Subject: Clean cabinet for PCR set-up

Dear all,

We equip diagnostic and university laboratories. Our customers lose PCR runs to dust and stray DNA, so we want a laminar flow cabinet for setting up reactions, on its own wheeled stand. It protects the sample, not the user. Between sessions it is shut and irradiated with UV-C. We expect to sell 300 a year and need a works cost below €3,200.

Users sit at it and need 600 mm of knee height. Inside we want at least 1100 mm of width, 500 mm of depth at the worktop and 600 mm of height. The worktop carries a 40 kg instrument and is wiped with 70% ethanol. The front opens 150 mm for work and 330 mm for loading. One hand must move it with no more than 25 N, and it must stay where it is left.

The air should move at 0.3 to 0.5 m/s on average, with 99.99% of 0.3 micron particles removed. The worktop needs 300 lux. The UV must go out before the front has opened 10 mm, whatever the controls do.

The cabinet stands with its back to a wall, in a bay 1650 mm wide and 2200 mm high, including whatever opens for service. It is wheeled there through doors 850 x 2100 mm and may weigh 220 kg. Filters and lamp must be changed without moving it. EN 61010-1 applies, including stability at a 10 degree tilt.

It runs on 230 V from a C13 lead, takes the 895 mm, 30 W G13 UV-C tube we stock, and needs two CEE 7/3 sockets inside.

The maker will be a mid-sized equipment builder with machining, sheet metal work, welding, coating and assembly. Castings, mouldings, profiles, glass, rubber, plating, joinery and electronics can be bought from the usual suppliers.

Kind regards,
Product management

# The design

**What the air has to do**

The air must reach the sample straight from the filter. Horizontal flow from the rear wall needs a front that is open over its full height, or the air turns before it leaves. It would also blow sample droplets at the user. With a 150 mm working gap, downward flow suits better: the air falls, turns at the worktop and leaves under the front.

The chamber is 1290 mm wide and about 560 mm deep near the worktop. At 0.36 m/s that takes 0.36 x 1.29 x 0.56 = 0.26 m3/s, or about 935 m3/h. Two 24 V blowers rated at 500 m3/h each at 480 Pa cover it by 7% if the estimate with spent filters, 450 Pa, holds; that is still to be tested.

**An air box over the chamber**

From the top down come the roof with two prefilters, a suction space with blowers and electrics, the blower deck, a 77 mm plenum, and the H14 filter panel of 1220 x 430 x 69 mm. A slotted baffle under each blower breaks its jet. Below the filter, two aluminium diffuser halves, 25% open, even the flow and guard the paper.

**Changing the filter from below**

From above, a filter change would mean removing roof, blowers and deck. Instead the panel goes in under the raised front, between sash guides 1260 mm apart. Ten hexagonal pillars under the filter ledge guide it with 2 to 3 mm of room on each side. Four rails bolt against the pillar ends. The pillars are 73 mm long and the filter 69 mm high, so the 6 mm gasket is squeezed to 4 mm, a third, with nothing to adjust. How far the filter's height may vary has to be agreed with its supplier.

**A front that slides**

A 700 mm flap hinged at its top would swing more than 500 mm towards the user's face to lift its edge by 330 mm. A pane sliding upwards stays in its own plane and leaves a defined slot for the air. It leans back 5 degrees, so about 10 N of its weight rests on the guides and steadies it.

The toughened pane is 1280 x 700 x 5 mm, 11.2 kg, and the complete sash about 11.8 kg. That pulls with 115 N, far over 25 N. A gas spring's force changes by a fifth or more over its stroke; a fifth of 115 N is 23 N, so even balanced at mid-travel it would be 11 N out at each end, more than the friction that has to hold the pane. A steel counterweight pulls evenly. It is a 90 x 12 mm bar with four trim plates of 2 N each, and runs in a 27 mm shaft behind the rear wall.

Two 2 mm stainless ropes join sash and weight over four acetal sheaves. Each carries 57 N against a breaking load of 2000 N, and either can hold the sash alone. They bend over 60 mm, 30 times their diameter. If both fail, a welded angle with rubber buffers is there to catch the weight above the wiring; that needs a drop test. The sash has no such catch and would drop onto its seal, or onto a hand. Before release I must work out how the first broken rope gets noticed, or add a catch.

**UV only with the sash shut**

The ballast's supply runs through a microswitch that only the shut sash holds down. The control board switches only the ballast's return, so neither a wrong program nor a shorted transistor can light the lamp with the sash up. The striker leaves the lever altogether after about 5 mm of lift. An EPDM seal lands on the worktop below, and a wiper lies on the pane above.

**A stand with room for knees**

The stand is of 40 x 40 x 2 mm tube, with side and rear rails but none across the front at the top. The stainless foot rail lies low. Four castors move the cabinet and four M12 feet carry it in use.

The 1.5 mm worktop lies on four 25 x 50 x 2 mm tubes set on edge. With 400 N at mid-span, one tube sees 400 x 1290 / 4 = 129 N m, divided by 3600 mm3: 36 MPa against a yield of 235, with about 1 mm of sag.

**Sheet, and what it costs**

At 300 a year, press tools for large panels don't pay. The casing is laser cut, folded, welded and powder coated, with flanges long enough for the brake. Stainless steel costs several times as much per kilogram, so the cost aim confines 304 sheet to the worktop, where spills land, and the small striker; the foot rail is stainless tube because shoes would wear a coating.

About 7 m2 of sheet is 1.5 mm thick. At 2 mm it would weigh 7 x 0.5 x 7.85 = 27 kg more, which uses up all the room below 220 kg. The back is only 1 mm, which keeps the centre of mass forward.

Guides, sash strip and wiper are extruded; sheaves, spacers and pillars are turned. Bearers, rails, glazing beads and the weight are sawn from stock. The diffuser is turret punched. Glass is cut and drilled before toughening. Blowers, filters, lamps, ropes, gas springs, castors and feet are bought.

**Order of assembly**

Stand and carcass are welded and coated separately, then bolted together. Worktop, side windows, guides and lower buffers follow, then blowers, supply, wiring and lamp. The sash and weight go in, the sheaves are bolted on, and the ropes are laid in from above with their eyes already swaged. Filter, rails and diffuser enter from the chamber. Back, roof, front cover and prefilters close it.

**Check against the brief**

- Inside: met. 1290 mm wide, about 565 mm deep at the worktop, 675 mm high under the front wall. Only over the last 45 mm at the rear wall does the lamp hang lower, 530 mm up.
- Opening: met. 184 mm for work, 368 mm for loading.
- Knee height: met, about 670 mm.
- 40 kg instrument: met for the bearers; the sheet between them is to be tested under small feet.
- Ethanol on the worktop: met by bare 304.
- Hand force and holding: to be tested. Friction is estimated at 7 N against 1 N of unbalance, so 8 to 10 N at the hand.
- Air speed: to be tested; 0.36 m/s by calculation.
- Filtration: to be tested. The H14 grade exceeds 99.99%, but each filter's seat needs a leak test. A few percent of the air enters by the sheave slots, past the prefilters but not past the main filter.
- Light: to be tested. If a fifth of the 2200 lm bar's light reaches the 0.74 m2 worktop, that gives about 590 lux.
- UV cut-off: missed. With a sound switch the lamp goes out at about 5 mm, but there is only one, so a contact that welds shut isn't covered. A second switch must go in series with it, of a kind whose contact the rising sash forces open within the same 10 mm; its push on the sash counts towards the 25 N. Its type and place have to be worked out, as there are only 22 mm between pane and front wall. So has the ramp that presses it: it must hold the contact open over the rest of the 370 mm stroke, or the lamp could light again higher up.
- Bay: met. 1476 mm over the feet, 1545 mm if the front castors are swivelled outwards, and about 1940 mm high with the cover up.
- Doors: met, 643 mm deep, 678 mm if the rear castors are swivelled backwards, and 1863 mm high.
- Mass: met, 193 kg.
- Service in place: met for the filters and lamp. A new rope needs the back off, so the cabinet must be moved.
- Tilt: to be tested. Estimates are 11 degrees on the feet and 10.1 on the castors, a thin margin. The feet are therefore raised only 5 mm clear of the floor for moving, so that they catch it. EN 61010-1 also asks for a 250 N push at the top: 250 x 1.85 = 463 N m. That takes a centre of mass 463 / (193 x 9.81) = 0.245 m ahead of the rear feet, which isn't shown. Its place has to be worked out, and the rear feet and castors moved back if it falls short.
- Other EN 61010-1 requirements: to be tested. Carcass, roof and back each have an earth stud; the bond to cover, stand and worktop has to be measured. So has the UV-C leaking past the shut sash, whose strip ends 3 mm short of each guide.
- Connections: met. C14 inlet, G13 holders and two CEE 7/3 sockets, which share about 8 A. The inlet, with the mains switch and fuses, faces backwards, so the plug needs a gap at the wall and the switch is hard to reach. EN 61010-1 accepts the lead's wall plug as the means of cutting off the mains, so the instructions must ask for a wall socket that stays within easy reach when the cabinet is in its bay.
- Works cost: not costed; parts and labour have to be added up against €3,200 before release. Coated steel, stock sections, no press tools and a plain counterweight serve it.

I haven't yet drawn the second UV switch, so the model below lacks it. It can't wait: I won't release the cabinet for building without it.

design.py (build123d, millimetres) builds the pieces and their assembly, and ends with product, the parts list, where each made piece names the folder of its shop programs. Its other words: bodies: what moves as one, the first standing still; joins: how the copies of a body hold; joints: a tree, each at 0 in the pose drawn; flexible: thin and springy; stops: copies that meet at the end of a range; loops: pins that close a linkage; couples: gears, screws, belts and cables; followers: pushed along until they touch; cables: drawn only; order: each copy with the way it comes from, and how far; show: about six seconds of the product at work; slings: cloth or cord fast to two bodies; bends: pressed aside as the other moves; in_place: wound, tied or threaded where it sits; carries: the load of its use; yearly: how many are made in a year; spec: the ratings, loads, sizes and flows of such a product; turn: leaves its place by turning. Part 1 of 3:

FILE: design.py
from math import cos, radians, tan

from build123d import *


WIDTH, DEPTH, HEIGHT = 1460, 620, 1850
SHEET, BEND = 1.5, 1.5  # casing sheet, inside radius
CORNER = SHEET + BEND
PILOT, CLEAR, M6_CLEAR, M12_CLEAR, GROMMET = 3.3, 5.5, 7.5, 13, 14  # holes
SIDES = (-1, 1)
UP, DOWN = (Align.CENTER, Align.CENTER, Align.MIN), (Align.CENTER, Align.CENTER, Align.MAX)

# Stand
TUBE, TUBE_WALL, TUBE_R = 40, 2, 3
RAIL_Z, BASE = 110, 675  # underside and top of the frame
LEG_X, LEG_Y = (WIDTH - TUBE) / 2, (TUBE / 2, DEPTH - TUBE / 2)
FOOT_RAIL, FOOT_RAIL_Y = (50, 30), 245
PAD = 4  # foot and castor plates
CASTOR_X, CASTOR_Y, CASTOR_NUT_HOLE = 540, 115, 24  # the rear pair, the front pair
WHEEL, CASTOR_H, TRAIL = 75, 100, 25
BOLT_Y, HEAD_HOLE = (110, 510), 16  # cabinet to stand

# Carcass
SLOPE, POST_Y = 5, -15  # lean of the front, and where it starts
POST_W, POST_D, POST_R = 85, 58, 20
INNER = WIDTH / 2 - POST_W
LINING = POST_W - SHEET  # from the inner face to the side panel
WORKTOP, CEILING, DECK = 730, 1435, 1602  # heights
REAR_Y, BACK_Y = 590, DEPTH - SHEET
REVEAL_Y = REAR_Y + CORNER
TOP = HEIGHT - SHEET  # under the roof
RIM, LIP = 14, 24  # flanges to weld, flanges to screw
BACK_T = 1  # a light back keeps the centre of mass forward
BEARER = (25, 50)
BEARER_Y = (20, 205, 390, REAR_Y - BEARER[0] / 2)  # the last one also holds the foot of the rear wall
APRON_Y, APRON_R, APRON_SCREWS = -8, 10, (-500, 0, 500)
WINDOW_LAP, WINDOW_SEAL, WINDOW_ROOM, WINDOW_GASKET, GLASS = 10, 12, 2, 2, 5
PANE_X = INNER + LINING - WINDOW_GASKET - GLASS
BEAD, SILL_BEAD_L, HEAD_BEAD_L = (25, 20, 2), 535, 475  # angles that hold the side windows in
BEAD_SCREWS, TAPE = [(200 * k, 17) for k in (-1, 0, 1)], (470, 15, 1)
PORT, PORT_AT = 5, (-20, -285)  # plugged hole for a test hose, from the middle of the rear post
BACK_SCREWS = [(s * (INNER + 13), 47 + 270 * k) for s in SIDES for k in range(5)]

# Along the slope: s runs up from the stand, d runs in from the face of the posts
SASH_D, SASH_W, SASH_H, SASH_S = 27, 1280, 700, 70  # middle plane, pane, lower edge when shut
TRAVEL, LIFT = 370, 185  # whole stroke, working opening
GROOVE, GUIDE_W, GUIDE_WALL, GUIDE_OVER = 6, 15, 2.5, 10  # the pane lies 10 deep, with 2.5 of room each side
GUIDE_L = SASH_H + TRAVEL + 2 * GUIDE_OVER
GUIDE_S = SASH_S - GUIDE_OVER + GUIDE_L / 2
BUFFER, BRACKET, BRACKET_L, BRACKET_HOLES = 15, (40, 25, 4), 30, (25, 11)  # rubber buffers on angles
SASH_STOP_X, WEIGHT_STOP_X = 570, 500
GUIDE_SCREW_D, GUIDE_SCREWS = 40, (-500, -250, 0, 250, 500)
STRIP_H, STRIP_T, STRIP_GRIP, STRIP_LIP, STRIP_WEB, SASH_SEAL = 20, 10, 14, 12, 2.3, 10
STRIP_L = 2 * (INNER - GUIDE_W - 3)
ROPE, ROPE_X, ROPE_D, HANGER_S = 2, 612, 37, 655
SHEAVE_R, SHEAVE_D, SHEAVE_W, SHEAVE_Z, GROOVE_R = 30, 67, 8, 1814, 1.5  # the rims run 1 under the roof, which keeps the ropes in
BEARING_BORE, BEARING_D, BEARING_W, BEARING_SEAT, SHEAVE_BORE = 6, 19, 6, 18.9, 16
SPACER_D, SPACER_BORE, SPACER_NOSE, SPACER_L = 20, 6.4, (10, 2), INNER - ROPE_X - BEARING_W / 2
AXLE_PAD = (60, 40, 3)
EYE_T, EYE_L, EYE_GRIP, GLASS_HOLE = 2, 22, 10, 10
BUSH_D, BUSH_BORE, BUSH_T, BUSH_SPIGOT = 22, 5.2, ROPE_D - EYE_T / 2 - SASH_D - GLASS / 2, (GLASS_HOLE - 0.4, GLASS - 0.4)
WEIGHT, WEIGHT_Y, WEIGHT_TOP, WEIGHT_EYE = (1278, 12, 90), 602, 1765, 10  # top when shut
WEIGHT_GUIDE_L, WEIGHT_OVERRUN = WEIGHT[2] + TRAVEL + 25, (2, 5)  # from the ends of its travel to the buffers below and above
REST, REST_Z = (25, 25, 3), WEIGHT_TOP - TRAVEL - WEIGHT[2] - WEIGHT_OVERRUN[0] - BUFFER  # floor of the weight's shaft
REST_HOLES = [(s * WEIGHT_STOP_X, REST[0] - BRACKET_HOLES[1]) for s in SIDES]
TRIM, TRIM_X, TRIMS = (120, 70, 3), (-75, 75, -375, 375, -225, 225, -525, 525), 4  # eight places, half of them taken
WEIGHT_HOLES = [(s * ROPE_X, -WEIGHT_EYE) for s in SIDES] + [(x, -WEIGHT[2] / 2) for x in TRIM_X]
WALL_D, WALL_S = 52, 737  # front wall of the air box
HEADER = 15  # the line of the light on that wall
HATCH, HATCH_OPENING, HATCH_S, HATCH_R = (960, 226), (930, 196), 322, 3  # between the ropes, above the deck
FOAM, FOAM_GAP, HATCH_SPACER, BLOWER_SPACER = 3, 2, (8, 4.5), (10, 6.4)  # spacers set the squeeze at a third
HATCH_SCREWS = [(300 * k - 450, s * 105) for k in range(4) for s in SIDES]
LIGHT_X, LIGHT_W = 550, 16
WIPER_L, WIPER_FOOT, WIPER_LIP, WIPER_LEAN, WIPER_PRESS = 1194, (10, 2), (15, 0.8), 15, 0.2
SWITCH_AT, SWITCH, SWITCH_HOLES, SWITCH_PILOT = (500, 42), (27.8, 15.9, 10.3), ((-11.1, 5.15), (11.1, -5.15)), 2.3  # V3 microswitch
LEVER_PIN, LEVER_L, LEVER_TILT, LEVER_SWING = (-11.5, 8.2, SWITCH[2] / 2), 50, 6.9, 6.8
STRIKER_X, STRIKER_S = SWITCH_AT[0] + LEVER_PIN[0] + LEVER_L, WALL_S + SWITCH_AT[1] + 10 - SASH_S  # on the pane

# Air path, about the middle of the filter
AIR_Y, FILTER, FILTER_FRAME, FILTER_GASKET, FILTER_GAP = 354, (1220, 430, 69), 15, 6, 4
LEDGE_T, LEDGE_OPENING, DIFFUSER, DIFFUSER_T, SEAL = 2, (1174, 384), (641, 466), 1, 15
SLOT, SLOT_PITCH, SLOT_COUNT = (45, 5), (56, 13), (11, 30)
DIFFUSER_X, DIFFUSER_SCREW_X, DIFFUSER_SCREW_Y = (DIFFUSER[0] + 1) / 2, 190, 207  # two halves, which pass between the sash guides
FILTER_RAIL, RAIL_HEAD_HOLE = (20, 15, DIFFUSER[1]), 11.5
FILTER_RAIL_X = [a * DIFFUSER_X + b * DIFFUSER_SCREW_X for a in SIDES for b in SIDES]
PILLAR, PILLAR_L, PILLAR_NOSE, PILLAR_TAP = 12, FILTER[2] + FILTER_GAP, (9, 8), 18  # each hangs under the ledge
PILLAR_RECESS = (8, 3)  # over the flange and the thread's run-out of an ISO 13918 stud
PILLAR_X, PILLAR_Y = ((size + PILLAR) / 2 + 3 for size in FILTER[:2])
RAIL_BOLTS = [(x, s * PILLAR_Y) for x in FILTER_RAIL_X for s in SIDES]
PILLARS = RAIL_BOLTS + [(s * PILLAR_X, 0) for s in SIDES]
DIFFUSER_SCREWS = [(a * DIFFUSER_SCREW_X, b * DIFFUSER_SCREW_Y) for a in SIDES for b in SIDES]
PROBE_AT, PROBE_HOLE = (-2 * SLOT_PITCH[0], -7.5 * SLOT_PITCH[1]), 8.5  # in the middle of a slot
BAFFLE, BAFFLE_SLOT, BAFFLE_PITCH, BAFFLE_SLOTS = (260, 150, 50), (120, 4), 14, 17
BLOWER_X, THROAT, BLOWER_FLANGE, BLOWER_R = 300, (170, 90), (230, 130), 5
BLOWER_BOLTS = [(a * 102, b * 52) for a in SIDES for b in SIDES]
IMPELLER, IMPELLER_AT = 146, (0, 55, 110)
PREFILTER, PREFILTER_Y = (396, 296, 20), 365

# Cover
CREASE, CREASE_UP, CREASE_DOWN = (24, 1617), 14, 6  # its y and z, the lean of the faces above and below
COVER_W, COVER_Z, COVER_TUCK, LINTEL = 1286, 1405, 10, 15
COVER_SCREW_X, COVER_OPENS, RIVET_NUT = 470, 90, 6
HINGE_X, HINGE_Y, KNUCKLE, LEAF = (-560, -460, 460, 560), 106, 5.2, 1.2
HINGE_HOLES, HINGE_ROW = (-22, 0, 22), 11.5
STRUT_X, STRUT_D, STRUT_Z, STRUT_END, BALL_RISE, LUG = 632, 11, 1785, (42, 1633), 9, 3
STRUT_PAD, BALL_THREAD = (60, 16, INNER - STRUT_X - BALL_RISE), 12
PANEL, PANEL_X, PANEL_Z, PANEL_R, OVERLAY = (180, 62, 3), 414, 1525, 1.5, 0.2
SCREEN, SCREEN_X, KEY, KEY_TRAVEL = (58, 42), -50, 11, 0.25
KEYS = [(7.5 + 17 * k, 13) for k in range(5)] + [(-11, 16 - 16 * k) for k in range(3)]
BOARD, STANDOFF, PLUG_AT = (182, 64, 1.6), 8, (64, -24)
BOARD_HOLES = [(86 * k, s * 27) for k in (-1, 0, 1) for s in SIDES]

# Fittings on the rear wall, by their height above the stand
BATTEN, BATTEN_H, UV_L, UV_OUT, HOLDER_T, HOLDER_SCREWS = (980, 48, 10), 611, 895, 20, 14, (-15, 15)
HOLDER_X = (UV_L + HOLDER_T) / 2 + 0.5
SOCKET_X, SOCKET_H, SOCKET_D, SOCKET_OUT = 470, 237, 42, 22
LID_PIN = (0, 28, SOCKET_OUT + 2)
SOCKET_SCREWS = [(a * 19, b * 19) for a in SIDES for b in SIDES]

# Electrics
CORE, POWER_CORE, SUPPLY_CORE = 2, 3, 3.6  # 0.5, 1.5 and 2.5 mm2, over their insulation
INLET_AT, INLET_CUT = (690, 1700), (27.5, 47.5)
INLET_PINS, ROCKER_TABS = ((-7, -15.5), (7, -15.5), (0, -11.5)), (10.5, 17.5)  # L, N and earth; the switch's rows, in and out
SUPPLY_SCREWS = [(a * 25, b * 75) for a in SIDES for b in SIDES]
CARRIER, CARRIER_SCREWS = (100, 230, 12), (-128, 128)
TERMINALS_AT, TERMINAL_SCREWS, BALLAST_AT, BALLAST_SCREWS = (500, -100), (-70, 70), (570, 80), (-80, 80)
EARTH_AT, ROOF_EARTH, BACK_EARTH = (480, 190), (550, 470), (-540, 400)
FUSE_Z, FUSE_HOLE = 1630, 12.5
UV_WIRES, REAR_WIRE_Y, REAR_WIRE_H = [(s * HOLDER_X, 599) for s in SIDES], 605, (400, 520)
WIRE_Z, COVER_WIRE_AT, SWITCH_WIRE_AT = 1660, (510, 419), (565, SWITCH_AT[1])
SIDE_WIRES = [(200, WIRE_Z), (480, WIRE_Z), (540, WIRE_Z), (135, CEILING + 35)]
DECK_SCREWS = [(x, y + v) for (x, y), row in ((TERMINALS_AT, TERMINAL_SCREWS), (BALLAST_AT, BALLAST_SCREWS)) for v in row]


def front_y(z, d=0):
    """y at height z, d behind the face of the posts."""
    return POST_Y + (z - BASE) * tan(radians(SLOPE)) + d / cos(radians(SLOPE))


def slant(x, s, d):
    """A place on the sloping front, facing the user."""
    return Pos(0, POST_Y, BASE) * Rot(90 - SLOPE, 0, 0) * Pos(x, s, -d)


def yz(place):
    return place.position.Y, place.position.Z


def inward(side, x, y, z):
    """A place on the left or right side, facing the middle."""
    return Pos(side * x, y, z) * Rot(0, -90 * side, 0)


FLIP = Rot(180, 0, 0)
WALL = slant(0, WALL_S, WALL_D)
REAR = Pos(0, REAR_Y, BASE) * Rot(90, 0, 0)
BACK = Pos(0, BACK_Y, BASE) * Rot(0, 0, 180) * Rot(90, 0, 0)
LEDGE = CEILING + FILTER_RAIL[1] + FILTER[2] + FILTER_GAP
UNDER_LEDGE, ON_DECK = Pos(0, AIR_Y, LEDGE) * FLIP, Pos(0, AIR_Y, DECK + SHEET)
HINGE = Pos(0, HINGE_Y, HEIGHT)
COVER_TOP = (CREASE[0] + (HEIGHT - CREASE[1]) * tan(radians(CREASE_UP)), HEIGHT)
COVER_FOOT = (CREASE[0] + (CREASE[1] - COVER_Z) * tan(radians(CREASE_DOWN)), COVER_Z)
TUCK = Pos(0, *COVER_FOOT) * Rot(-COVER_TUCK, 0, 0)  # the cover's lower flange, under the lintel
LINTEL_Y = CORNER + 0.5 + LINTEL / 2
FASCIA = Pos(PANEL_X, CREASE[0] + (CREASE[1] - PANEL_Z) * tan(radians(CREASE_DOWN)), PANEL_Z) * Rot(90 + CREASE_DOWN, 0, 0)
BROW = Pos(0, *CREASE) * Rot(90 - CREASE_UP, 0, 0)  # the cover's upper face
STRUT_FOOT = (front_y(STRUT_Z, STRUT_D), STRUT_Z)
WEIGHT_ROPE_Y = WEIGHT_Y + WEIGHT[1] / 2 + EYE_T / 2
SHEAVE_Y = (front_y(SHEAVE_Z, ROPE_D + SHEAVE_R), WEIGHT_ROPE_Y - SHEAVE_R)
ROOF_SCREW_X, ROOF_SCREW_Y, ROOF_SCREW_IN = (-540, -180, 180, 540), (210, 370, 530), 14
ROOF_SCREWS = [(x, y) for x in ROOF_SCREW_X for y in (front_y(TOP, WALL_D) + ROOF_SCREW_IN, REAR_Y + SHEET - ROOF_SCREW_IN)]
ROOF_SCREWS += [(s * (INNER + ROOF_SCREW_IN), y) for s in SIDES for y in ROOF_SCREW_Y]
LIP_X = ROPE_X - 12  # top flanges end short of the sheaves
STOP_S, STOP_Z = SASH_S + SASH_H + TRAVEL + BUFFER, WEIGHT_TOP + WEIGHT_OVERRUN[1] + BUFFER  # the brackets over sash and weight


def section(*points, radius=CORNER, t=SHEET):
    """Section of bent sheet; the metal lies to the left of the points."""
    with BuildSketch() as strip:
        with BuildLine():
            FilletPolyline(*points, radius=radius)
            offset(amount=t, side=Side.LEFT)
        make_face()
    return strip.sketch


def holes(places, d, plane=Plane.XY, depth=2 * CORNER):
    """Round holes through the sheet that lies at the plane."""
    with Locations(plane), Locations(*places):
        Cylinder(d / 2, depth, mode=Mode.SUBTRACT)


def box_tube(w, h, length):
    with BuildPart() as tube:
        with BuildSketch(Plane.YZ):
            RectangleRounded(w, h, TUBE_R)
            RectangleRounded(w - 2 * TUBE_WALL, h - 2 * TUBE_WALL, TUBE_R - TUBE_WALL, mode=Mode.SUBTRACT)
        extrude(amount=length / 2, both=True)
    return tube.part


def angle_bar(w, h, wall, length):
    with BuildPart() as bar:
        with BuildSketch(Plane.YZ):
            Rectangle(w, wall, align=Align.MIN)
            Rectangle(wall, h, align=Align.MIN)
        extrude(amount=length / 2, both=True)
    return bar.part


def pan(width, front, back, rim, lean=0, t=SHEET):
    """A floor with four flanges turned up; the front one may lean in."""
    corner = 2 * t
    nose = corner * tan(radians(45 + lean / 2))
    with BuildPart() as tray:
        with BuildSketch(Plane.YZ):
            add(section((front + rim * tan(radians(lean)), rim), (front, 0), (back, 0), (back, rim), radius=corner, t=t))
        extrude(amount=width / 2 - corner, both=True)
        with BuildSketch(Plane.XZ.offset(corner - back)):
            add(section((-width / 2, rim), (-width / 2, 0), (width / 2, 0), (width / 2, rim), radius=corner, t=t))
        extrude(amount=back - corner - front - nose)
    return tray.part


def hat(length, span, high):
    """A bridge of sheet on two feet."""
    leg, toe = span / 2, span / 2 + LIP
    with BuildPart() as bridge:
        with BuildSketch(Plane.YZ):
            add(section((-toe, 0), (-leg, 0), (-leg, high), (leg, high), (leg, 0), (toe, 0), radius=(CORNER, BEND, BEND, CORNER)))
        extrude(amount=length / 2, both=True)
    return bridge.part


def plate(w, h, t, r=0, opening=None, bores=(), d=CLEAR):
    with BuildPart() as flat:
        with BuildSketch():
            RectangleRounded(w, h, r) if r else Rectangle(w, h)
            if opening:
                Rectangle(*opening, mode=Mode.SUBTRACT)
        extrude(amount=t)
        if bores:
            holes(bores, d, depth=3 * t)
    return flat.part


def ring(outside, bore, h):
    with BuildPart() as part:
        Cylinder(outside / 2, h, align=UP)
        Hole(bore / 2)
    return part.part


# ---- Stand

def make_leg():
    return box_tube(TUBE, TUBE, BASE - RAIL_Z)


def make_middle_post():
    return box_tube(TUBE, TUBE, BASE - RAIL_Z - 2 * TUBE)


def make_top_rear_rail():
    return box_tube(TUBE, TUBE, WIDTH - 2 * TUBE)


def make_low_rear_rail():
    with BuildPart() as rail:
        add(make_top_rear_rail())
        holes([(s * CASTOR_X, 0) for s in SIDES], CASTOR_NUT_HOLE, Plane.XY.offset(-TUBE / 2))
    return rail.part


def make_top_side_rail():
    bolts = [(y - DEPTH / 2, 0) for y in BOLT_Y]
    with BuildPart() as rail:
        add(box_tube(TUBE, TUBE, DEPTH - 2 * TUBE))
        holes(bolts, M6_CLEAR, Plane.XY.offset(TUBE / 2))
        holes(bolts, HEAD_HOLE, Plane.XY.offset(-TUBE / 2))  # the bolt's head passes
    return rail.part


def make_low_side_rail():
    with BuildPart() as rail:
        add(box_tube(TUBE, TUBE, DEPTH - 2 * TUBE))
        holes([(CASTOR_Y - DEPTH / 2, 0)], CASTOR_NUT_HOLE, Plane.XY.offset(-TUBE / 2))
    return rail.part


def make_foot_rail():
    return box_tube(*FOOT_RAIL, WIDTH - 2 * TUBE)


def make_foot_plate():
    return plate(TUBE, TUBE, PAD, TUBE_R, bores=[(0, 0)], d=M12_CLEAR)


def make_castor_plate():
    return plate(100, TUBE, PAD, 2, bores=[(0, 0)], d=M12_CLEAR)


# ---- Carcass

def window_outline(inset, rear=REAR_Y + 1):
    """The side window in y and z, so far inside its reveal."""
    low, high = WORKTOP + inset, CEILING - inset
    return [(front_y(low, POST_D + inset), low), (rear - inset, low), (rear - inset, high), (front_y(high, POST_D + inset), high)]


def make_side_panel():
    """Outer side, wrapped round the front post and the rear corner."""
    side, tall = Plane.YZ.shift_origin((0, 0, -BASE)), HEIGHT - BASE
    with BuildPart() as panel:
        with BuildSketch(Plane(Pos(0, POST_Y, 0) * Rot(-SLOPE, 0, 0)).offset(-10)):
            add(section((-POST_W, POST_D), (-POST_W, 0), (0, 0), (0, POST_D), radius=(CORNER, POST_R)))
        extrude(amount=tall + 30)
        Box(WIDTH, WIDTH, tall, align=UP, mode=Mode.INTERSECT)
        with BuildSketch():
            add(section((0, REAR_Y), (0, BACK_Y), (-POST_W, BACK_Y)))
        extrude(amount=tall)
        with BuildSketch(side):
            Polygon((front_y(BASE, 30), BASE), (REAR_Y, BASE), (REAR_Y, HEIGHT), (front_y(HEIGHT, 30), HEIGHT), align=None)
            Polygon(*window_outline(WINDOW_LAP), align=None, mode=Mode.SUBTRACT)
        extrude(amount=-SHEET)
        holes([yz(slant(0, GUIDE_S + s, GUIDE_SCREW_D)) for s in GUIDE_SCREWS], PILOT, side.offset(-POST_W))
        holes([STRUT_FOOT], 6.5, side.offset(-POST_W))
        holes([(x - WIDTH / 2, h) for x, h in BACK_SCREWS if x > 0], PILOT, Plane.XZ.offset(-BACK_Y))
    return panel.part


def make_left_side():
    return mirror(make_side_panel(), Plane.YZ)


def make_right_side():
    with BuildPart() as panel:
        add(make_side_panel())
        with Locations((INLET_AT[0] - WIDTH / 2, BACK_Y, INLET_AT[1] - BASE)):
            Box(INLET_CUT[0], 2 * CORNER, INLET_CUT[1], mode=Mode.SUBTRACT)  # IEC 60320 C14 inlet
        holes([(INLET_AT[0] - WIDTH / 2, FUSE_Z - BASE)], FUSE_HOLE, Plane.XZ.offset(-BACK_Y))
    return panel.part


def make_post_back():
    return plate(LINING - SHEET, CEILING - BASE + 10, SHEET)


def make_rear_post():
    return plate(LINING, CEILING - BASE, SHEET, bores=[PORT_AT], d=PORT)


SILL_L = REVEAL_Y - front_y(WORKTOP, POST_D)
SILL_Y, SOLE_X = REVEAL_Y - SILL_L / 2, INNER + POST_W / 2
BEAD_X, HEAD_Y = PANE_X - TAPE[2], (front_y(CEILING, POST_D) + REVEAL_Y) / 2


def make_sill():
    with BuildPart() as sill:
        with BuildSketch(Plane.XZ):
            add(section((LINING, WORKTOP - BASE), (0, WORKTOP - BASE), (0, 0)))
        extrude(amount=SILL_L / 2, both=True)
        holes([(BEAD_X - INNER - v, u) for u, v in BEAD_SCREWS], PILOT, Plane.XY.offset(WORKTOP - BASE))
    return sill.part


def make_sole_plate():
    return plate(LINING - SHEET, BOLT_Y[1] - BOLT_Y[0] + 120, SHEET, bores=[(LEG_X - SOLE_X, y - DEPTH / 2) for y in BOLT_Y], d=M6_CLEAR)


def make_bearer():
    return box_tube(*BEARER, 2 * INNER)


def make_front_bearer():
    with BuildPart() as bearer:
        add(make_bearer())
        holes([(x, 0) for x in APRON_SCREWS], PILOT, Plane.XY.offset(-BEARER[1] / 2))
    return bearer.part


def make_lintel():
    with BuildPart() as lintel:
        add(box_tube(LINTEL, LINTEL, 2 * INNER))
        holes([(s * COVER_SCREW_X, 0) for s in SIDES], RIVET_NUT, Plane.XY.offset(-LINTEL / 2))
    return lintel.part


def box_side():
    """Side of the air box."""
    tall, side = TOP - CEILING, Plane.YZ.shift_origin((0, 0, -CEILING))
    with BuildPart() as wall:
        with BuildSketch(Plane.XZ):
            add(section((LIP, tall), (0, tall), (0, 0), (LINING, 0)))
        extrude(amount=-REVEAL_Y - 6)  # laps the rear wall's flange
        split(bisect_by=Plane(Pos(0, 0, -CEILING) * slant(0, 0, POST_D)), keep=Keep.BOTTOM)
        holes([(y, SHEAVE_Z) for y in SHEAVE_Y], 6.5, side)
        holes([(BEAD_X - INNER - v, HEAD_Y + u) for u, v in BEAD_SCREWS], PILOT)
        holes([(ROOF_SCREW_IN, y) for y in ROOF_SCREW_Y], PILOT, Plane.XY.offset(tall))
    return wall.part


def make_left_box_side():
    return mirror(box_side(), Plane.YZ)


def make_right_box_side():
    with BuildPart() as wall:
        add(box_side())
        holes([(y, z - CEILING) for y, z in SIDE_WIRES], GROMMET, Plane.YZ)
    return wall.part


def sheave_slots(top):
    with Locations(*[(s * ROPE_X, top) for s in SIDES]):
        Box(SHEAVE_W + 4, 2 * SHEAVE_D + 8, 2 * CORNER, mode=Mode.SUBTRACT)
    with Locations(*[(s * (LIP_X + SHEET), top) for s in SIDES]):
        Box(2 * SHEET, 2 * CORNER + 2 * SHEET, 2 * CORNER, mode=Mode.SUBTRACT)  # bend reliefs


def make_rear_wall():
    tall, deep = TOP - BASE, BACK_Y - SHEET - REAR_Y
    sockets = [(s * SOCKET_X, SOCKET_H) for s in SIDES]
    with BuildPart() as wall:
        with BuildSketch(Plane.XZ):
            add(section((INNER, -deep), (INNER, 0), (-INNER, 0), (-INNER, -deep)))
        extrude(amount=CORNER - tall)
        with BuildSketch(Plane.YZ):
            add(section((tall - RIM, -SHEET), (tall, -SHEET), (tall, LIP - SHEET)))
        extrude(amount=LIP_X, both=True)
        sheave_slots(tall)
        holes(sockets, SOCKET_D + 1)
        holes([(s * WEIGHT_STOP_X, STOP_Z + BRACKET_HOLES[0] - BASE) for s in SIDES], M6_CLEAR)
        holes([(x + u, h + v) for x, h in sockets for u, v in SOCKET_SCREWS], PILOT)
        holes(UV_WIRES, GROMMET)
        holes([(h, REAR_Y - REAR_WIRE_Y) for h in REAR_WIRE_H], GROMMET, Plane.YZ.offset(INNER))
        holes([(x, ROOF_SCREW_IN - SHEET) for x in ROOF_SCREW_X], PILOT, Plane.XZ.offset(-tall))
    return wall.part


def make_front_wall():
    """Closes the air box behind the sash."""
    tall = (TOP - WALL.position.Z) / cos(radians(SLOPE))
    flange = Pos(0, tall) * Rot(SLOPE - 90, 0, 0)
    with BuildPart() as wall:
        Box(2 * INNER, tall - CORNER, SHEET, align=(Align.CENTER, Align.MIN, Align.MAX))
        with BuildSketch(Plane.YZ):
            add(section(yz(flange * Pos(0, LIP)), (tall, 0), (tall - RIM, 0)))
        extrude(amount=LIP_X, both=True)
        sheave_slots(tall)
        with Locations((0, HATCH_S)):
            Box(*HATCH_OPENING, 2 * CORNER, mode=Mode.SUBTRACT)
        holes([(x, HATCH_S + s) for x, s in HATCH_SCREWS] + [(s * LIGHT_X, HEADER) for s in SIDES], PILOT)
        holes([(SWITCH_AT[0] + x, SWITCH_AT[1] + s) for x, s in SWITCH_HOLES], SWITCH_PILOT)
        holes([(s * SASH_STOP_X, STOP_S + BRACKET_HOLES[1] - WALL_S) for s in SIDES], M6_CLEAR)
        holes([COVER_WIRE_AT, SWITCH_WIRE_AT], GROMMET)
        holes([(x, ROOF_SCREW_IN) for x in ROOF_SCREW_X], PILOT, Plane(flange))
    return wall.part


def shelf(z, t=SHEET):
    return pan(2 * INNER, front_y(z, WALL_D + SHEET) - AIR_Y, REAR_Y - AIR_Y, RIM, SLOPE, t)


def make_filter_ledge():
    """Floor of the plenum."""
    with BuildPart() as ledge:
        add(shelf(LEDGE, LEDGE_T))
        Box(*LEDGE_OPENING, 2 * CORNER, mode=Mode.SUBTRACT)  # seat for a 1220 x 430 filter panel
    return ledge.part


def make_blower_deck():
    with BuildPart() as deck:
        add(shelf(DECK))
        with Locations(*[(s * BLOWER_X, -IMPELLER_AT[1]) for s in SIDES]):
            Box(*THROAT, 2 * CORNER, mode=Mode.SUBTRACT)
        holes([(s * BLOWER_X + x, y - IMPELLER_AT[1]) for s in SIDES for x, y in BLOWER_BOLTS], M6_CLEAR)
        holes([EARTH_AT], 6.5)
        holes(DECK_SCREWS + [(0, y) for y in CARRIER_SCREWS], PILOT)
    return deck.part


def make_baffle():
    """Breaks a blower's jet and spreads it along the plenum.."""
    with BuildPart() as baffle:
        add(hat(*BAFFLE))
        with BuildSketch(Plane.XY.offset(BAFFLE[2])):
            with GridLocations(BAFFLE_PITCH, 0, BAFFLE_SLOTS, 1):
                SlotOverall(*BAFFLE_SLOT, rotation=90)
        extrude(amount=SHEET, mode=Mode.SUBTRACT)
    return baffle.part


def make_supply_carrier():
    """The supply is screwed to it on the bench, and it to the deck from above.."""
    with BuildPart() as carrier:
        add(hat(*CARRIER))
        holes(SUPPLY_SCREWS, 4.8, Plane.XY.offset(CARRIER[2]))
        holes([(0, y) for y in CARRIER_SCREWS], CLEAR)
    return carrier.part


def make_lamp_batten():
    with BuildPart() as batten:
        add(pan(BATTEN[0], -BATTEN[1] / 2, BATTEN[1] / 2, BATTEN[2]))
        holes([(s * HOLDER_X, y) for s in SIDES for y in HOLDER_SCREWS], PILOT)
        holes([(s * HOLDER_X, 0) for s in SIDES], 8)  # the holders' leads
    return batten.part


def make_worktop():
    low = -SHEET - BEARER[1] - SHEET
    with BuildPart() as top:
        with BuildSketch(Plane.YZ):
            add(section((REAR_Y - 0.5, 0), (APRON_Y, 0), (APRON_Y, low), (BEARER_Y[0] + 12, low), radius=(APRON_R, CORNER)))
        extrude(amount=INNER - 0.5, both=True)
        holes([(x, BEARER_Y[0]) for x in APRON_SCREWS], CLEAR, Plane.XY.offset(low))
    return top.part


def make_back_panel():
    tall = TOP - BASE
    with BuildPart() as back:
        with BuildSketch(Plane.YZ):
            add(section((tall, BACK_T - LIP), (tall, BACK_T), (0, BACK_T), (0, BACK_T - LIP), radius=BEND + BACK_T, t=BACK_T))
        extrude(amount=LIP_X, both=True)
        with Locations((0, tall / 2)):
            Box(2 * INNER + 50, tall - 2 * CORNER - 2 * SHEET, BACK_T, align=UP)
        holes(BACK_SCREWS, CLEAR)
        holes([BACK_EARTH], 6.5)
    return back.part


TRAY = (PREFILTER[0] + 4, PREFILTER[1] + 4)


def make_roof():
    edge, ear = WIDTH / 2 - SHEET - 0.5, front_y(HEIGHT, SHEET + 0.5)
    with BuildPart() as roof:
        with BuildSketch():
            with Locations((0, ear)):
                Rectangle(2 * edge, BACK_Y - SHEET - 0.5 - ear, align=(Align.CENTER, Align.MIN))
            fillet(vertices().group_by(Axis.Y)[0], POST_R - 2)
            fillet(vertices().group_by(Axis.Y)[-1], 2)
            Rectangle(2 * (INNER + SHEET + 0.5), 2 * front_y(HEIGHT, POST_D + 1), mode=Mode.SUBTRACT)
            with Locations(*[(s * BLOWER_X, PREFILTER_Y) for s in SIDES]):
                Rectangle(*TRAY, mode=Mode.SUBTRACT)
        extrude(amount=SHEET)
        with BuildSketch(Plane.YZ):
            add(section((PREFILTER_Y - TRAY[1] / 2, SHEET), (HINGE_Y + 1, SHEET), (HINGE_Y + 1, SHEET - RIM)))
        extrude(amount=INNER - 0.5, both=True)
        holes(ROOF_SCREWS, CLEAR)
        holes([ROOF_EARTH], 6.5)
        holes([(u + x, HINGE_Y + HINGE_ROW) for u in HINGE_X for x in HINGE_HOLES], PILOT)
    return roof.part


TRAY_SLOT, TRAY_PITCH, TRAY_COUNT = (130, 8), (140, 13), (2, 29)


def make_prefilter_tray():
    with BuildPart() as tray:  # its slots keep fingers from the blower
        add(pan(TRAY[0] + 2 * SHEET, -TRAY[1] / 2 - SHEET, TRAY[1] / 2 + SHEET, PREFILTER[2] + SHEET))
        with BuildSketch():
            with GridLocations(*TRAY_PITCH[::-1], *TRAY_COUNT[::-1]):
                SlotOverall(*TRAY_SLOT, rotation=90)
        extrude(amount=SHEET, mode=Mode.SUBTRACT)
    return tray.part


def make_diffuser():
    slots = [at * Wire.make_rect(*SLOT) for at in GridLocations(*SLOT_PITCH, *SLOT_COUNT)]
    bores = [Pos(*at) * Wire.make_circle(CLEAR / 2) for at in DIFFUSER_SCREWS]
    with BuildPart() as diffuser:
        extrude(Face(Wire.make_rect(*DIFFUSER), slots + bores), DIFFUSER_T, (0, 0, 1))
        holes([PROBE_AT], PROBE_HOLE)
    return diffuser.part


def make_filter_pillar():
    """Ten of them guide the filter to its seat."""
    with BuildPart() as pillar:
        with BuildSketch():
            RegularPolygon(PILLAR / 2, 6, major_radius=False)
        extrude(amount=PILLAR_L)
        with BuildSketch(Plane.XZ):
            Polygon((PILLAR_NOSE[0] / 2, PILLAR_L), (PILLAR / 2 + 1, PILLAR_L - PILLAR_NOSE[1]), (PILLAR / 2 + 1, PILLAR_L), align=None)
        revolve(axis=Axis.Z, mode=Mode.SUBTRACT)
        with Locations(Pos(0, 0, PILLAR_L), FLIP):  # tapped M6
            Cylinder(3, PILLAR_TAP, align=DOWN, mode=Mode.SUBTRACT)
            Cylinder(2.5, PILLAR_TAP + 3, align=DOWN, mode=Mode.SUBTRACT)
        Cylinder(PILLAR_RECESS[0] / 2, PILLAR_RECESS[1], align=UP, mode=Mode.SUBTRACT)
    return pillar.part


def make_filter_rail():
    """Presses the filter's frame up and carries the diffuser, whose screws end inside it.."""
    bolts, underside = [(s * PILLAR_Y, 0) for s in SIDES], Plane.XY.offset(-FILTER_RAIL[1] / 2)
    with BuildPart() as rail:
        add(box_tube(*FILTER_RAIL))
        holes(bolts, M6_CLEAR, Plane.XY.offset(FILTER_RAIL[1] / 2))
        holes(bolts, RAIL_HEAD_HOLE, underside)
        holes([(s * DIFFUSER_SCREW_Y, 0) for s in SIDES], PILOT, underside)
    return rail.part


def make_service_hatch():
    return plate(*HATCH, SHEET, HATCH_R, bores=HATCH_SCREWS)


def make_hatch_gasket():
    return plate(*HATCH, FOAM, HATCH_R, HATCH_OPENING, HATCH_SCREWS, HATCH_SPACER[0])


def make_blower_gasket():
    return plate(*BLOWER_FLANGE, FOAM, BLOWER_R, THROAT, BLOWER_BOLTS, BLOWER_SPACER[0])


def window_shape(*edges):
    return [(y - DEPTH / 2, z - (WORKTOP + CEILING) / 2) for y, z in window_outline(*edges)]


def make_side_window():
    with BuildPart() as pane:
        with BuildSketch():
            Polygon(*window_shape(WINDOW_ROOM), align=None)
        extrude(amount=GLASS)
    return pane.part


def make_window_gasket():
    with BuildPart() as gasket:
        with BuildSketch():
            Polygon(*window_shape(WINDOW_ROOM), align=None)
            Polygon(*window_shape(WINDOW_SEAL), align=None, mode=Mode.SUBTRACT)
        extrude(amount=WINDOW_GASKET)
    return gasket.part


def glazing_bead(length):
    with BuildPart() as bead:
        add(angle_bar(*BEAD, length))
        holes(BEAD_SCREWS, CLEAR)
    return bead.part


def make_sill_bead():
    return glazing_bead(SILL_BEAD_L)


def make_head_bead():
    return glazing_bead(HEAD_BEAD_L)


# ---- Sash

SASH_OUTLINE = [(-SASH_W / 2, 0), (SASH_W / 2, 0), (SASH_W / 2, SASH_H), (-SASH_W / 2, SASH_H)]


def make_sash_glass():
    with BuildPart() as pane:
        with BuildSketch():
            Polygon(*SASH_OUTLINE, align=None)
        extrude(amount=GLASS)
        holes([(s * ROPE_X, HANGER_S) for s in SIDES], GLASS_HOLE, depth=3 * GLASS)
    return pane.part


def make_sash_strip():
    """Extruded shoe on the pane's lower edge, with a lip for the fingers and a groove for the seal."""
    slot = GLASS + 0.4
    with BuildPart() as strip:
        with BuildSketch(Plane.YZ):
            with Locations((STRIP_GRIP, 0)):
                Rectangle(STRIP_H, STRIP_T, align=(Align.MAX, Align.CENTER))
                Rectangle(2.5, STRIP_T / 2 + STRIP_LIP, align=(Align.MAX, Align.MIN))
                Rectangle(STRIP_GRIP, slot, align=(Align.MAX, Align.CENTER), mode=Mode.SUBTRACT)
            with Locations((-STRIP_WEB, 0)):
                Rectangle(SASH_SEAL, slot, align=(Align.MAX, Align.CENTER), mode=Mode.SUBTRACT)
        extrude(amount=STRIP_L / 2, both=True)
    return strip.part


def make_sash_seal():
    return plate(STRIP_L, SASH_SEAL, GLASS)  # lands on the worktop: the lower stop, and a seal against UV light


def make_sash_striker():
    face, tip, half, ear = GLASS / 2 + SHEET, SASH_D + 3 - WALL_D, 8, 12
    with BuildPart() as striker:
        with BuildSketch(Plane.YZ):
            add(section((SHEET, tip), (SHEET, face), (SASH_H - STRIKER_S - 25, face)))
        extrude(amount=half, both=True)
        with BuildSketch(Plane.XY.offset(tip)):  # with this ear a new switch can't be fitted with its lever above the striker
            add(section((-half - CORNER, ear), (-half - CORNER, 0), (0, 0)))
        extrude(amount=ear)
    return striker.part


def make_sash_guide():
    """Extruded channel with a fin for its screws."""
    half = GROOVE / 2 + GUIDE_WALL
    with BuildPart() as guide:
        with BuildSketch(Plane.YZ):
            Rectangle(2 * half, GUIDE_W, align=(Align.CENTER, Align.MIN))
            Rectangle(GUIDE_SCREW_D - SASH_D + 7, GUIDE_WALL, align=(Align.MIN, Align.MIN))
            with Locations((0, GUIDE_WALL)):
                Rectangle(GROOVE, GUIDE_W, align=(Align.CENTER, Align.MIN), mode=Mode.SUBTRACT)
        extrude(amount=GUIDE_L / 2, both=True)
        holes([(s, GUIDE_SCREW_D - SASH_D) for s in GUIDE_SCREWS], CLEAR)
    return guide.part


def make_stop_bracket():
    """Tapped M6 in both legs: one takes a buffer, the other the bolt.."""
    with BuildPart() as bracket:
        add(angle_bar(*BRACKET, BRACKET_L))
        holes([(0, BRACKET_HOLES[0])], 6, depth=3 * BRACKET[2])
        holes([(0, BRACKET_HOLES[1])], 6, Plane.XZ, 3 * BRACKET[2])
    return bracket.part


def make_weight_rest():
    """Closes the weight's shaft above all wiring."""
    with BuildPart() as rest:
        add(angle_bar(*REST, 2 * (INNER - CORNER)))
        holes(REST_HOLES, 6, depth=3 * REST[2])  # tapped M6
    return rest.part


def make_sash_wiper():
    """Its thin lip lies almost flat on the back of the pane, between the two hangers, so that it wipes both ways without wedging.."""
    (foot, wall), (lip, thin) = WIPER_FOOT, WIPER_LIP
    reach = WALL_D - SASH_D - GLASS / 2 + WIPER_PRESS
    root, leg = reach - lip * tan(radians(WIPER_LEAN)), foot - wall
    with BuildPart() as wiper:
        with BuildSketch(Plane.YZ):
            Polygon((0, 0), (foot, 0), (foot, root - thin), (foot + lip, reach - thin), (foot + lip, reach), (foot, root), (leg, root), (leg, wall), (0, wall), align=None)
        extrude(amount=WIPER_L / 2, both=True)
    return wiper.part


def make_hanger_bush():
    with BuildPart() as bush:  # keeps the bolt off the glass
        Cylinder(BUSH_D / 2, BUSH_T, align=DOWN)
        Cylinder(BUSH_SPIGOT[0] / 2, BUSH_SPIGOT[1], align=UP)
        Hole(BUSH_BORE / 2)
    return bush.part


def make_sheave():
    with BuildPart() as sheave:
        Cylinder(SHEAVE_D / 2, SHEAVE_W)
        with BuildSketch(Plane.XZ):
            with Locations((SHEAVE_R - ROPE / 2 + 5, 0)):
                SlotOverall(10, 2 * GROOVE_R)
        revolve(axis=Axis.Z, mode=Mode.SUBTRACT)
        Hole(SHEAVE_BORE / 2)
        with Locations((0, 0, -BEARING_W / 2)):
            Cylinder(BEARING_SEAT / 2, SHEAVE_W, align=UP, mode=Mode.SUBTRACT)  # seat for a 626 bearing
    return sheave.part


def make_sheave_spacer():
    with BuildPart() as spacer:  # its shoulder keeps the sheave on its bearing
        Cylinder(SPACER_D / 2, SPACER_L - SPACER_NOSE[1], align=UP)
        Cylinder(SPACER_NOSE[0] / 2, SPACER_L, align=UP)
        Hole(SPACER_BORE / 2)
    return spacer.part


def make_axle_pad():
    return plate(*AXLE_PAD, 3, bores=[(0, 0)], d=6.5)  # spreads the axle's moment


def make_counterweight():
    with BuildPart() as weight:  # with its trim plates as heavy as the sash
        Box(*WEIGHT, align=DOWN)
        holes(WEIGHT_HOLES, 5, Plane.XZ, WEIGHT[1])  # tapped M5
    return weight.part


def make_trim_plate():
    return plate(*TRIM, 3, bores=[(0, 0)])  # each one alters the balance by 2 N


def make_weight_guide():
    with BuildPart() as guide:
        with BuildSketch(Plane.YZ):
            Rectangle(WEIGHT[1] + 5.5, 12, align=(Align.CENTER, Align.MIN))
            with Locations((0, 2)):
                Rectangle(WEIGHT[1] + 1.5, 12, align=(Align.CENTER, Align.MIN), mode=Mode.SUBTRACT)
        extrude(amount=WEIGHT_GUIDE_L / 2, both=True)
    return guide.part


# ---- Cover

def make_front_cover():
    own = HINGE.inverse()
    with BuildPart() as cover:
        with BuildSketch(Plane.YZ.shift_origin(own.position)):
            add(section((HINGE_Y - 1, HEIGHT), COVER_TOP, CREASE, COVER_FOOT, yz(TUCK * Pos(0, LINTEL + 4))))
        extrude(amount=COVER_W / 2, both=True)
        with BuildSketch(own * FASCIA):
            with Locations((SCREEN_X, 0)):
                Rectangle(SCREEN[0] + 2, SCREEN[1] + 2)
            with Locations(*KEYS):
                Rectangle(KEY + 2, KEY + 2)
        extrude(amount=-SHEET, mode=Mode.SUBTRACT)
        holes(BOARD_HOLES, 4.2, Plane(own * FASCIA))
        holes([(u + x, -HINGE_ROW) for u in HINGE_X for x in HINGE_HOLES], PILOT)
        holes([(s * COVER_SCREW_X, LINTEL_Y) for s in SIDES], 5, Plane(own * TUCK))
    return cover.part


def make_cover_end():
    inside = SHEET / cos(radians((CREASE_UP + CREASE_DOWN) / 2))
    high, low = HEIGHT - 5 - CREASE[1], COVER_Z + 20 - CREASE[1]
    with BuildPart() as end:
        with BuildSketch():
            Polygon((SHEET / cos(radians(CREASE_UP)) + high * tan(radians(CREASE_UP)), high), (inside + 0.05, 0), (SHEET / cos(radians(CREASE_DOWN)) - low * tan(radians(CREASE_DOWN)), low),
                    *[(front_y(CREASE[1] + z, 1) - CREASE[0], z) for z in (low, high)], align=None)
        extrude(amount=SHEET)
    return end.part


LUG_AT = (BROW.inverse() * Pos(0, *STRUT_END)).position  # the ball stud, seen from the cover's upper face


def make_strut_lug():
    reach = -LUG_AT.Z - SHEET
    with BuildPart() as lug:
        with BuildSketch():
            Polygon((-14, -reach), (40, -reach), (14, 10), (-14, 10), align=None)
            with Locations(Rot(0, 0, COVER_TUCK - CREASE_UP)):
                SlotCenterPoint((0, 10), (0, 0), 6.6, mode=Mode.SUBTRACT)  # hooks over the ball stud
        extrude(amount=LUG)
    return lug.part


def make_strut_pad():
    return plate(*STRUT_PAD, 3, bores=[(0, 0)], d=6.5)  # spreads the ball stud's moment


def make_keypad_plate():
    with BuildPart() as pad:
        with BuildSketch():
            RectangleRounded(*PANEL[:2], PANEL_R)
            with Locations((SCREEN_X, 0)):
                Rectangle(*SCREEN, mode=Mode.SUBTRACT)
            with Locations(*KEYS):
                RectangleRounded(KEY + 1, KEY + 1, 1, mode=Mode.SUBTRACT)
        extrude(amount=PANEL[2])
    return pad.part


def make_keypad_overlay():
    return plate(*PANEL[:2], OVERLAY, PANEL_R)  # one unbroken foil over keys and display; the keys are pressed through it


def make_control_board():
    return plate(*BOARD, bores=BOARD_HOLES, d=3.2)


# ---- Bought parts

def pan_screw(d, length, head, high, point=0):
    with BuildPart() as screw:
        Cylinder(head / 2, high, align=UP)
        fillet(screw.edges().sort_by(Axis.Z)[-1], high / 2)
        with Locations((0, 0, high)):
            Box(head / 2, d / 5, high, mode=Mode.SUBTRACT)
            Box(d / 5, head / 2, high, mode=Mode.SUBTRACT)
        Cylinder(d / 2, length - point, align=DOWN)
        if point:
            with Locations((0, 0, -length)):
                Cone(d / 10, d / 2, point, align=UP)
    return screw.part


def socket_screw(d, length, head, high, key):
    with BuildPart() as screw:
        Cylinder(head / 2, high, align=UP)
        fillet(screw.edges().sort_by(Axis.Z)[-1], 0.5 if high == d else high * 0.8)
        with BuildSketch(Plane.XY.offset(high)):
            RegularPolygon(key / 2, 6, major_radius=False)
        extrude(amount=-0.55 * high, mode=Mode.SUBTRACT)
        Cylinder(d / 2, length, align=DOWN)
    return screw.part


def make_buffer_stud():
    with BuildPart() as stud:
        Cylinder(3, 18, align=UP)
        Cylinder(9, 1.5, align=DOWN)
    return stud.part


def make_buffer():
    with BuildPart() as buffer:
        Cone(8.4, 10, BUFFER, align=DOWN)
        fillet(buffer.edges().sort_by(Axis.Z)[0], 1.2)
        add(make_buffer_stud(), mode=Mode.SUBTRACT)
    return buffer.part


def make_window_seal():
    """Sealant that fills the room round a side window and carries its weight."""
    with BuildPart() as seal:
        with BuildSketch():
            Polygon(*window_shape(0, REVEAL_Y), align=None)
            Polygon(*window_shape(WINDOW_ROOM), align=None, mode=Mode.SUBTRACT)
        extrude(amount=(GLASS + WINDOW_GASKET) / 2, both=True)
    return seal.part


def nut(d, flats, h):
    with BuildPart() as hexagon:
        with BuildSketch():
            RegularPolygon(flats / 2, 6, major_radius=False)
            Circle(d / 2, mode=Mode.SUBTRACT)
        extrude(amount=h)
    return hexagon.part


def weld_stud(head, high, length):
    with BuildPart() as stud:
        Cylinder(head / 2, high, align=UP)
        Cylinder(3, high + length, align=UP)
    return stud.part


def make_foot():
    with BuildPart() as foot:
        with Locations((0, 0, 5)):
            Cylinder(28, 13, align=UP)
        fillet(foot.edges().sort_by(Axis.Z)[-1], 9)
        with BuildSketch(Plane.XY.offset(18)):
            RegularPolygon(8.5, 6, major_radius=False)
        extrude(amount=12)
        with Locations((0, 0, 30)):
            Cylinder(6, 100, align=UP)
    return foot.part


def make_foot_pad():
    with BuildPart() as pad:
        Cylinder(26, 5, align=UP)
    return pad.part


AXLE = Pos(TRAIL, 0, WHEEL / 2 - CASTOR_H) * Rot(90, 0, 0)


def make_castor_head():
    with BuildPart() as head:
        Cylinder(22, 5, align=DOWN)
        Cylinder(6, 25, align=UP)
        Cylinder(6, 9.9, align=DOWN)
        with Locations((0, 0, -7.9)):
            Cylinder(8.5, 2, align=DOWN)  # king pin, riveted under the fork
    return head.part


def make_castor_fork():
    with BuildPart() as fork:
        with BuildSketch(Plane.XY.offset(-5.2)):
            Circle(22)
            with Locations((11, 0)):
                Rectangle(54, 34)
            Circle(6.1, mode=Mode.SUBTRACT)
        extrude(amount=-2.5)
        with BuildSketch(Plane.XZ.offset(14.5), Plane.XZ.offset(-17)):
            Polygon((-16, -7), (TRAIL - 8, AXLE.position.Z - 6), (TRAIL + 10, AXLE.position.Z), (38, -7), align=None)
            with Locations((TRAIL, AXLE.position.Z)):
                Circle(10)
        extrude(amount=2.5)
        with Locations(AXLE):
            Cylinder(4, 38)
    return fork.part


def make_castor_wheel():
    with BuildPart() as wheel:
        with Locations(AXLE):
            Cylinder(WHEEL / 2, 25)
            fillet(wheel.edges().filter_by(GeomType.CIRCLE), 5)
            Cylinder(9, 28.6)
            Cylinder(4.1, 29, mode=Mode.SUBTRACT)
    return wheel.part


def make_blower_scroll():
    def casing(wall):
        with BuildSketch() as outline:
            with Locations((IMPELLER_AT[1] - 5, IMPELLER_AT[2] - 5)):
                Circle(93.5 + wall)
            Rectangle(THROAT[1] + 2 * wall, IMPELLER_AT[2] - 5, align=(Align.CENTER, Align.MIN))
        return outline.sketch
    with BuildPart() as scroll:
        add(plate(*BLOWER_FLANGE, SHEET, BLOWER_R, bores=BLOWER_BOLTS, d=M6_CLEAR))
        for wall, mode in ((1, Mode.ADD), (0, Mode.SUBTRACT)):
            with BuildSketch(Plane.YZ):
                add(casing(wall))
            extrude(amount=THROAT[0] / 2 + wall, both=True, mode=mode)
        with Locations(Pos(IMPELLER_AT) * Rot(0, 90, 0)):
            Cylinder(60, THROAT[0] + 2, mode=Mode.SUBTRACT)  # the two inlets
            Cylinder(6, THROAT[0] + 2)
            Cylinder(34, 70)  # motor
            with Locations(*[(0, 0, s * (THROAT[0] + 1) / 2) for s in SIDES]):
                Box(130, 12, 1)
                Box(12, 130, 1)
    return scroll.part


def make_blower_wheel():
    with BuildPart() as wheel:
        with BuildSketch(Plane.YZ):
            with PolarLocations(IMPELLER / 2 - 7, 20):
                Rectangle(13, 1, rotation=35)
        extrude(amount=THROAT[0] / 2 - 5, both=True)
        with BuildSketch(Plane.YZ):
            Circle(IMPELLER / 2)
            Circle(34.1, mode=Mode.SUBTRACT)
        extrude(amount=1, both=True)
    return wheel.part


FILTER_FACE = (FILTER[0] - 2 * FILTER_FRAME, FILTER[1] - 2 * FILTER_FRAME)


def make_prefilter():
    with BuildPart() as mat:
        Box(*PREFILTER, align=UP)
        with Locations((0, 0, PREFILTER[2])):
            Box(30, 2, 14, align=UP)  # pull tab
    return mat.part


def make_uv_tube():
    with BuildPart() as tube:
        Cylinder(9.5, UV_L - 2 * 30, rotation=(0, 90, 0))
        Cylinder(8.5, UV_L - 2 * 32, rotation=(0, 90, 0), mode=Mode.SUBTRACT)
    return tube.part


def make_uv_cap():
    with BuildPart() as cap:
        Cylinder(12, 42, align=DOWN)
        with Locations((0, 0, -30)):
            Cylinder(9.5, 12, align=DOWN, mode=Mode.SUBTRACT)
        with Locations((0, 6.35), (0, -6.35)):
            Cylinder(1.2, 7, align=UP)  # G13 pins
    return cap.part

def make_lamp_holder():
    with BuildPart() as holder:
        with BuildSketch(Plane.YZ):
            Rectangle(20, UV_OUT, align=(Align.CENTER, Align.MIN))
            Rectangle(40, 2.5, align=(Align.CENTER, Align.MIN))
            with Locations((0, UV_OUT)):
                Circle(10)
        extrude(amount=HOLDER_T / 2, both=True)
        with BuildSketch(Plane.YZ.offset(-HOLDER_T / 2)):  # G13: the pins go down the slot and turn in the race
            with Locations((0, UV_OUT)):
                Circle(7.55)
                Rectangle(3, 13, align=(Align.CENTER, Align.MIN))
        extrude(amount=8, mode=Mode.SUBTRACT)
        Cylinder(3.5, 3, align=DOWN)  # sleeves the leads through the batten
        holes([(0, y) for y in HOLDER_SCREWS], 4.8)
    return holder.part


def make_light_bar():
    """A corner profile: its slanted face shines down on the worktop, away from the user."""
    half = LIGHT_W / 2
    with BuildPart() as bar:
        add(plate(2 * LIGHT_X + 16, LIGHT_W, 2, bores=[(s * LIGHT_X, 0) for s in SIDES]))
        with BuildSketch(Plane.YZ):
            Polygon((-half, 0), (half, 0), (half, 3), (3 - half, LIGHT_W), (-half, LIGHT_W), align=None)
        extrude(amount=LIGHT_X - 12, both=True)
    return bar.part


def make_socket():
    with BuildPart() as socket:
        add(plate(48, 48, 2.5, 5, bores=SOCKET_SCREWS, d=4.6))
        Cylinder(SOCKET_D / 2, 2 * SOCKET_OUT)
        with Locations((0, 0, SOCKET_OUT)):
            Cylinder(19.5, 17.5, align=DOWN, mode=Mode.SUBTRACT)  # CEE 7/3 well
        holes([(-9.5, 0), (9.5, 0)], 5, Plane.XY.offset(SOCKET_OUT - 17.5), 40)  # 20 deep, for pins of 19
        with Locations((0, LID_PIN[1] - 1)):
            Box(10, 8, LID_PIN[2] + 4, align=UP)
        with Locations(Pos(LID_PIN) * Rot(0, 90, 0)):
            Cylinder(1.5, 26)
    return socket.part


def make_socket_lid():
    with BuildPart() as lid:
        with BuildSketch(Plane.XY.offset(SOCKET_OUT)):
            Circle(22.5)
            with Locations((0, -24)):
                RectangleRounded(22, 14, 6)  # finger tab
            with Locations((-9.1, 24.5), (9.1, 24.5)):
                Rectangle(7.8, 15)
        extrude(amount=5)
        with Locations(Pos(LID_PIN) * Rot(0, 90, 0)):
            Cylinder(1.6, 26, mode=Mode.SUBTRACT)
    return lid.part


def make_hinge_leaf(side):
    with BuildPart() as leaf:
        with Locations((0, side * HINGE_ROW)):
            add(plate(60, 17, LEAF, bores=[(x, 0) for x in HINGE_HOLES], d=4.8))
        for x in ((-24, 0, 24) if side > 0 else (-12, 12)):
            with Locations((x, side * 2, 0)):
                Box(11.8, 4, LEAF, align=UP)
            with Locations((x, 0, KNUCKLE / 2)):
                Cylinder(KNUCKLE / 2, 11.8, rotation=(0, 90, 0))
        with Locations((0, 0, KNUCKLE / 2)):  # the pin is tight in the fixed leaf
            Cylinder(1.4 if side > 0 else 1.45, 59.8, rotation=(0, 90, 0), mode=Mode.ADD if side > 0 else Mode.SUBTRACT)
    return leaf.part


def make_ball_stud():
    with BuildPart() as stud:
        Sphere(4)
        Cylinder(2.2, BALL_RISE, align=DOWN)
        with BuildSketch(Plane.XY.offset(-BALL_RISE)):
            RegularPolygon(4, 6, major_radius=False)
        extrude(amount=3)
        with Locations((0, 0, -BALL_RISE)):
            Cylinder(3, BALL_THREAD, align=DOWN)
    return stud.part


def strut_half(d, length, bore=0):
    with BuildPart() as half:
        with Locations((0, 0, -2.4)):
            Cylinder(6.5, 8, align=UP)
        with Locations(Rot(0, 90, 0)):
            Cylinder(4, 16, align=UP)
        with Locations(Pos(16, 0, 0) * Rot(0, 90, 0)):
            Cylinder(d / 2, length, align=UP)
        if bore:
            with Locations(Pos(22, 0, 0) * Rot(0, 90, 0)):
                Cylinder(bore / 2, length, align=UP, mode=Mode.SUBTRACT)
        with Locations(Rot(0, 0, 90)):
            Sphere(4.1, mode=Mode.SUBTRACT)
    return half.part


def make_rope_eye():
    with BuildPart() as eye:
        with BuildSketch():
            Circle(5)
            Rectangle(4, 12, align=(Align.CENTER, Align.MIN))
            Circle(2.65, mode=Mode.SUBTRACT)
        extrude(amount=EYE_T / 2, both=True)
        with Locations(Pos(0, EYE_L) * Rot(90, 0, 0)):
            Cylinder(2, EYE_GRIP + 1, align=UP)  # swaged on the rope
            Cylinder(ROPE / 2, EYE_GRIP, align=UP, mode=Mode.SUBTRACT)
    return eye.part


def make_sash_rope():
    """From its eye on the pane, over two sheaves, to its eye on the weight"""
    start, end = (yz(eyes[0] * Pos(0, EYE_L - EYE_GRIP)) for eyes in (SASH_EYES, WEIGHT_EYES))
    over = SHEAVE_Z + SHEAVE_R
    with BuildPart() as rope:
        with BuildLine(Plane.YZ) as run:
            FilletPolyline(start, (front_y(over, ROPE_D), over), (WEIGHT_ROPE_Y, over), end, radius=SHEAVE_R)
        with BuildSketch(run.wire() ^ 0):
            Circle(ROPE / 2)  # 7 x 19 wires as one round
        sweep()
    return rope.part


def make_key_switch():
    with BuildPart() as switch:
        Box(6, 6, 3.5, align=UP)
        with Locations((0, 0, 3.5)):
            Cylinder(1.85, 0.8 + KEY_TRAVEL, align=DOWN, mode=Mode.SUBTRACT)
    return switch.part


def make_key():
    with BuildPart() as key:
        with BuildSketch(Plane.XY.offset(5)):
            RectangleRounded(KEY, KEY, 1)
        extrude(amount=STANDOFF + PANEL[2] - 5)
        with Locations((0, 0, 2.7)):
            Cylinder(1.75, 3, align=UP)
    return key.part
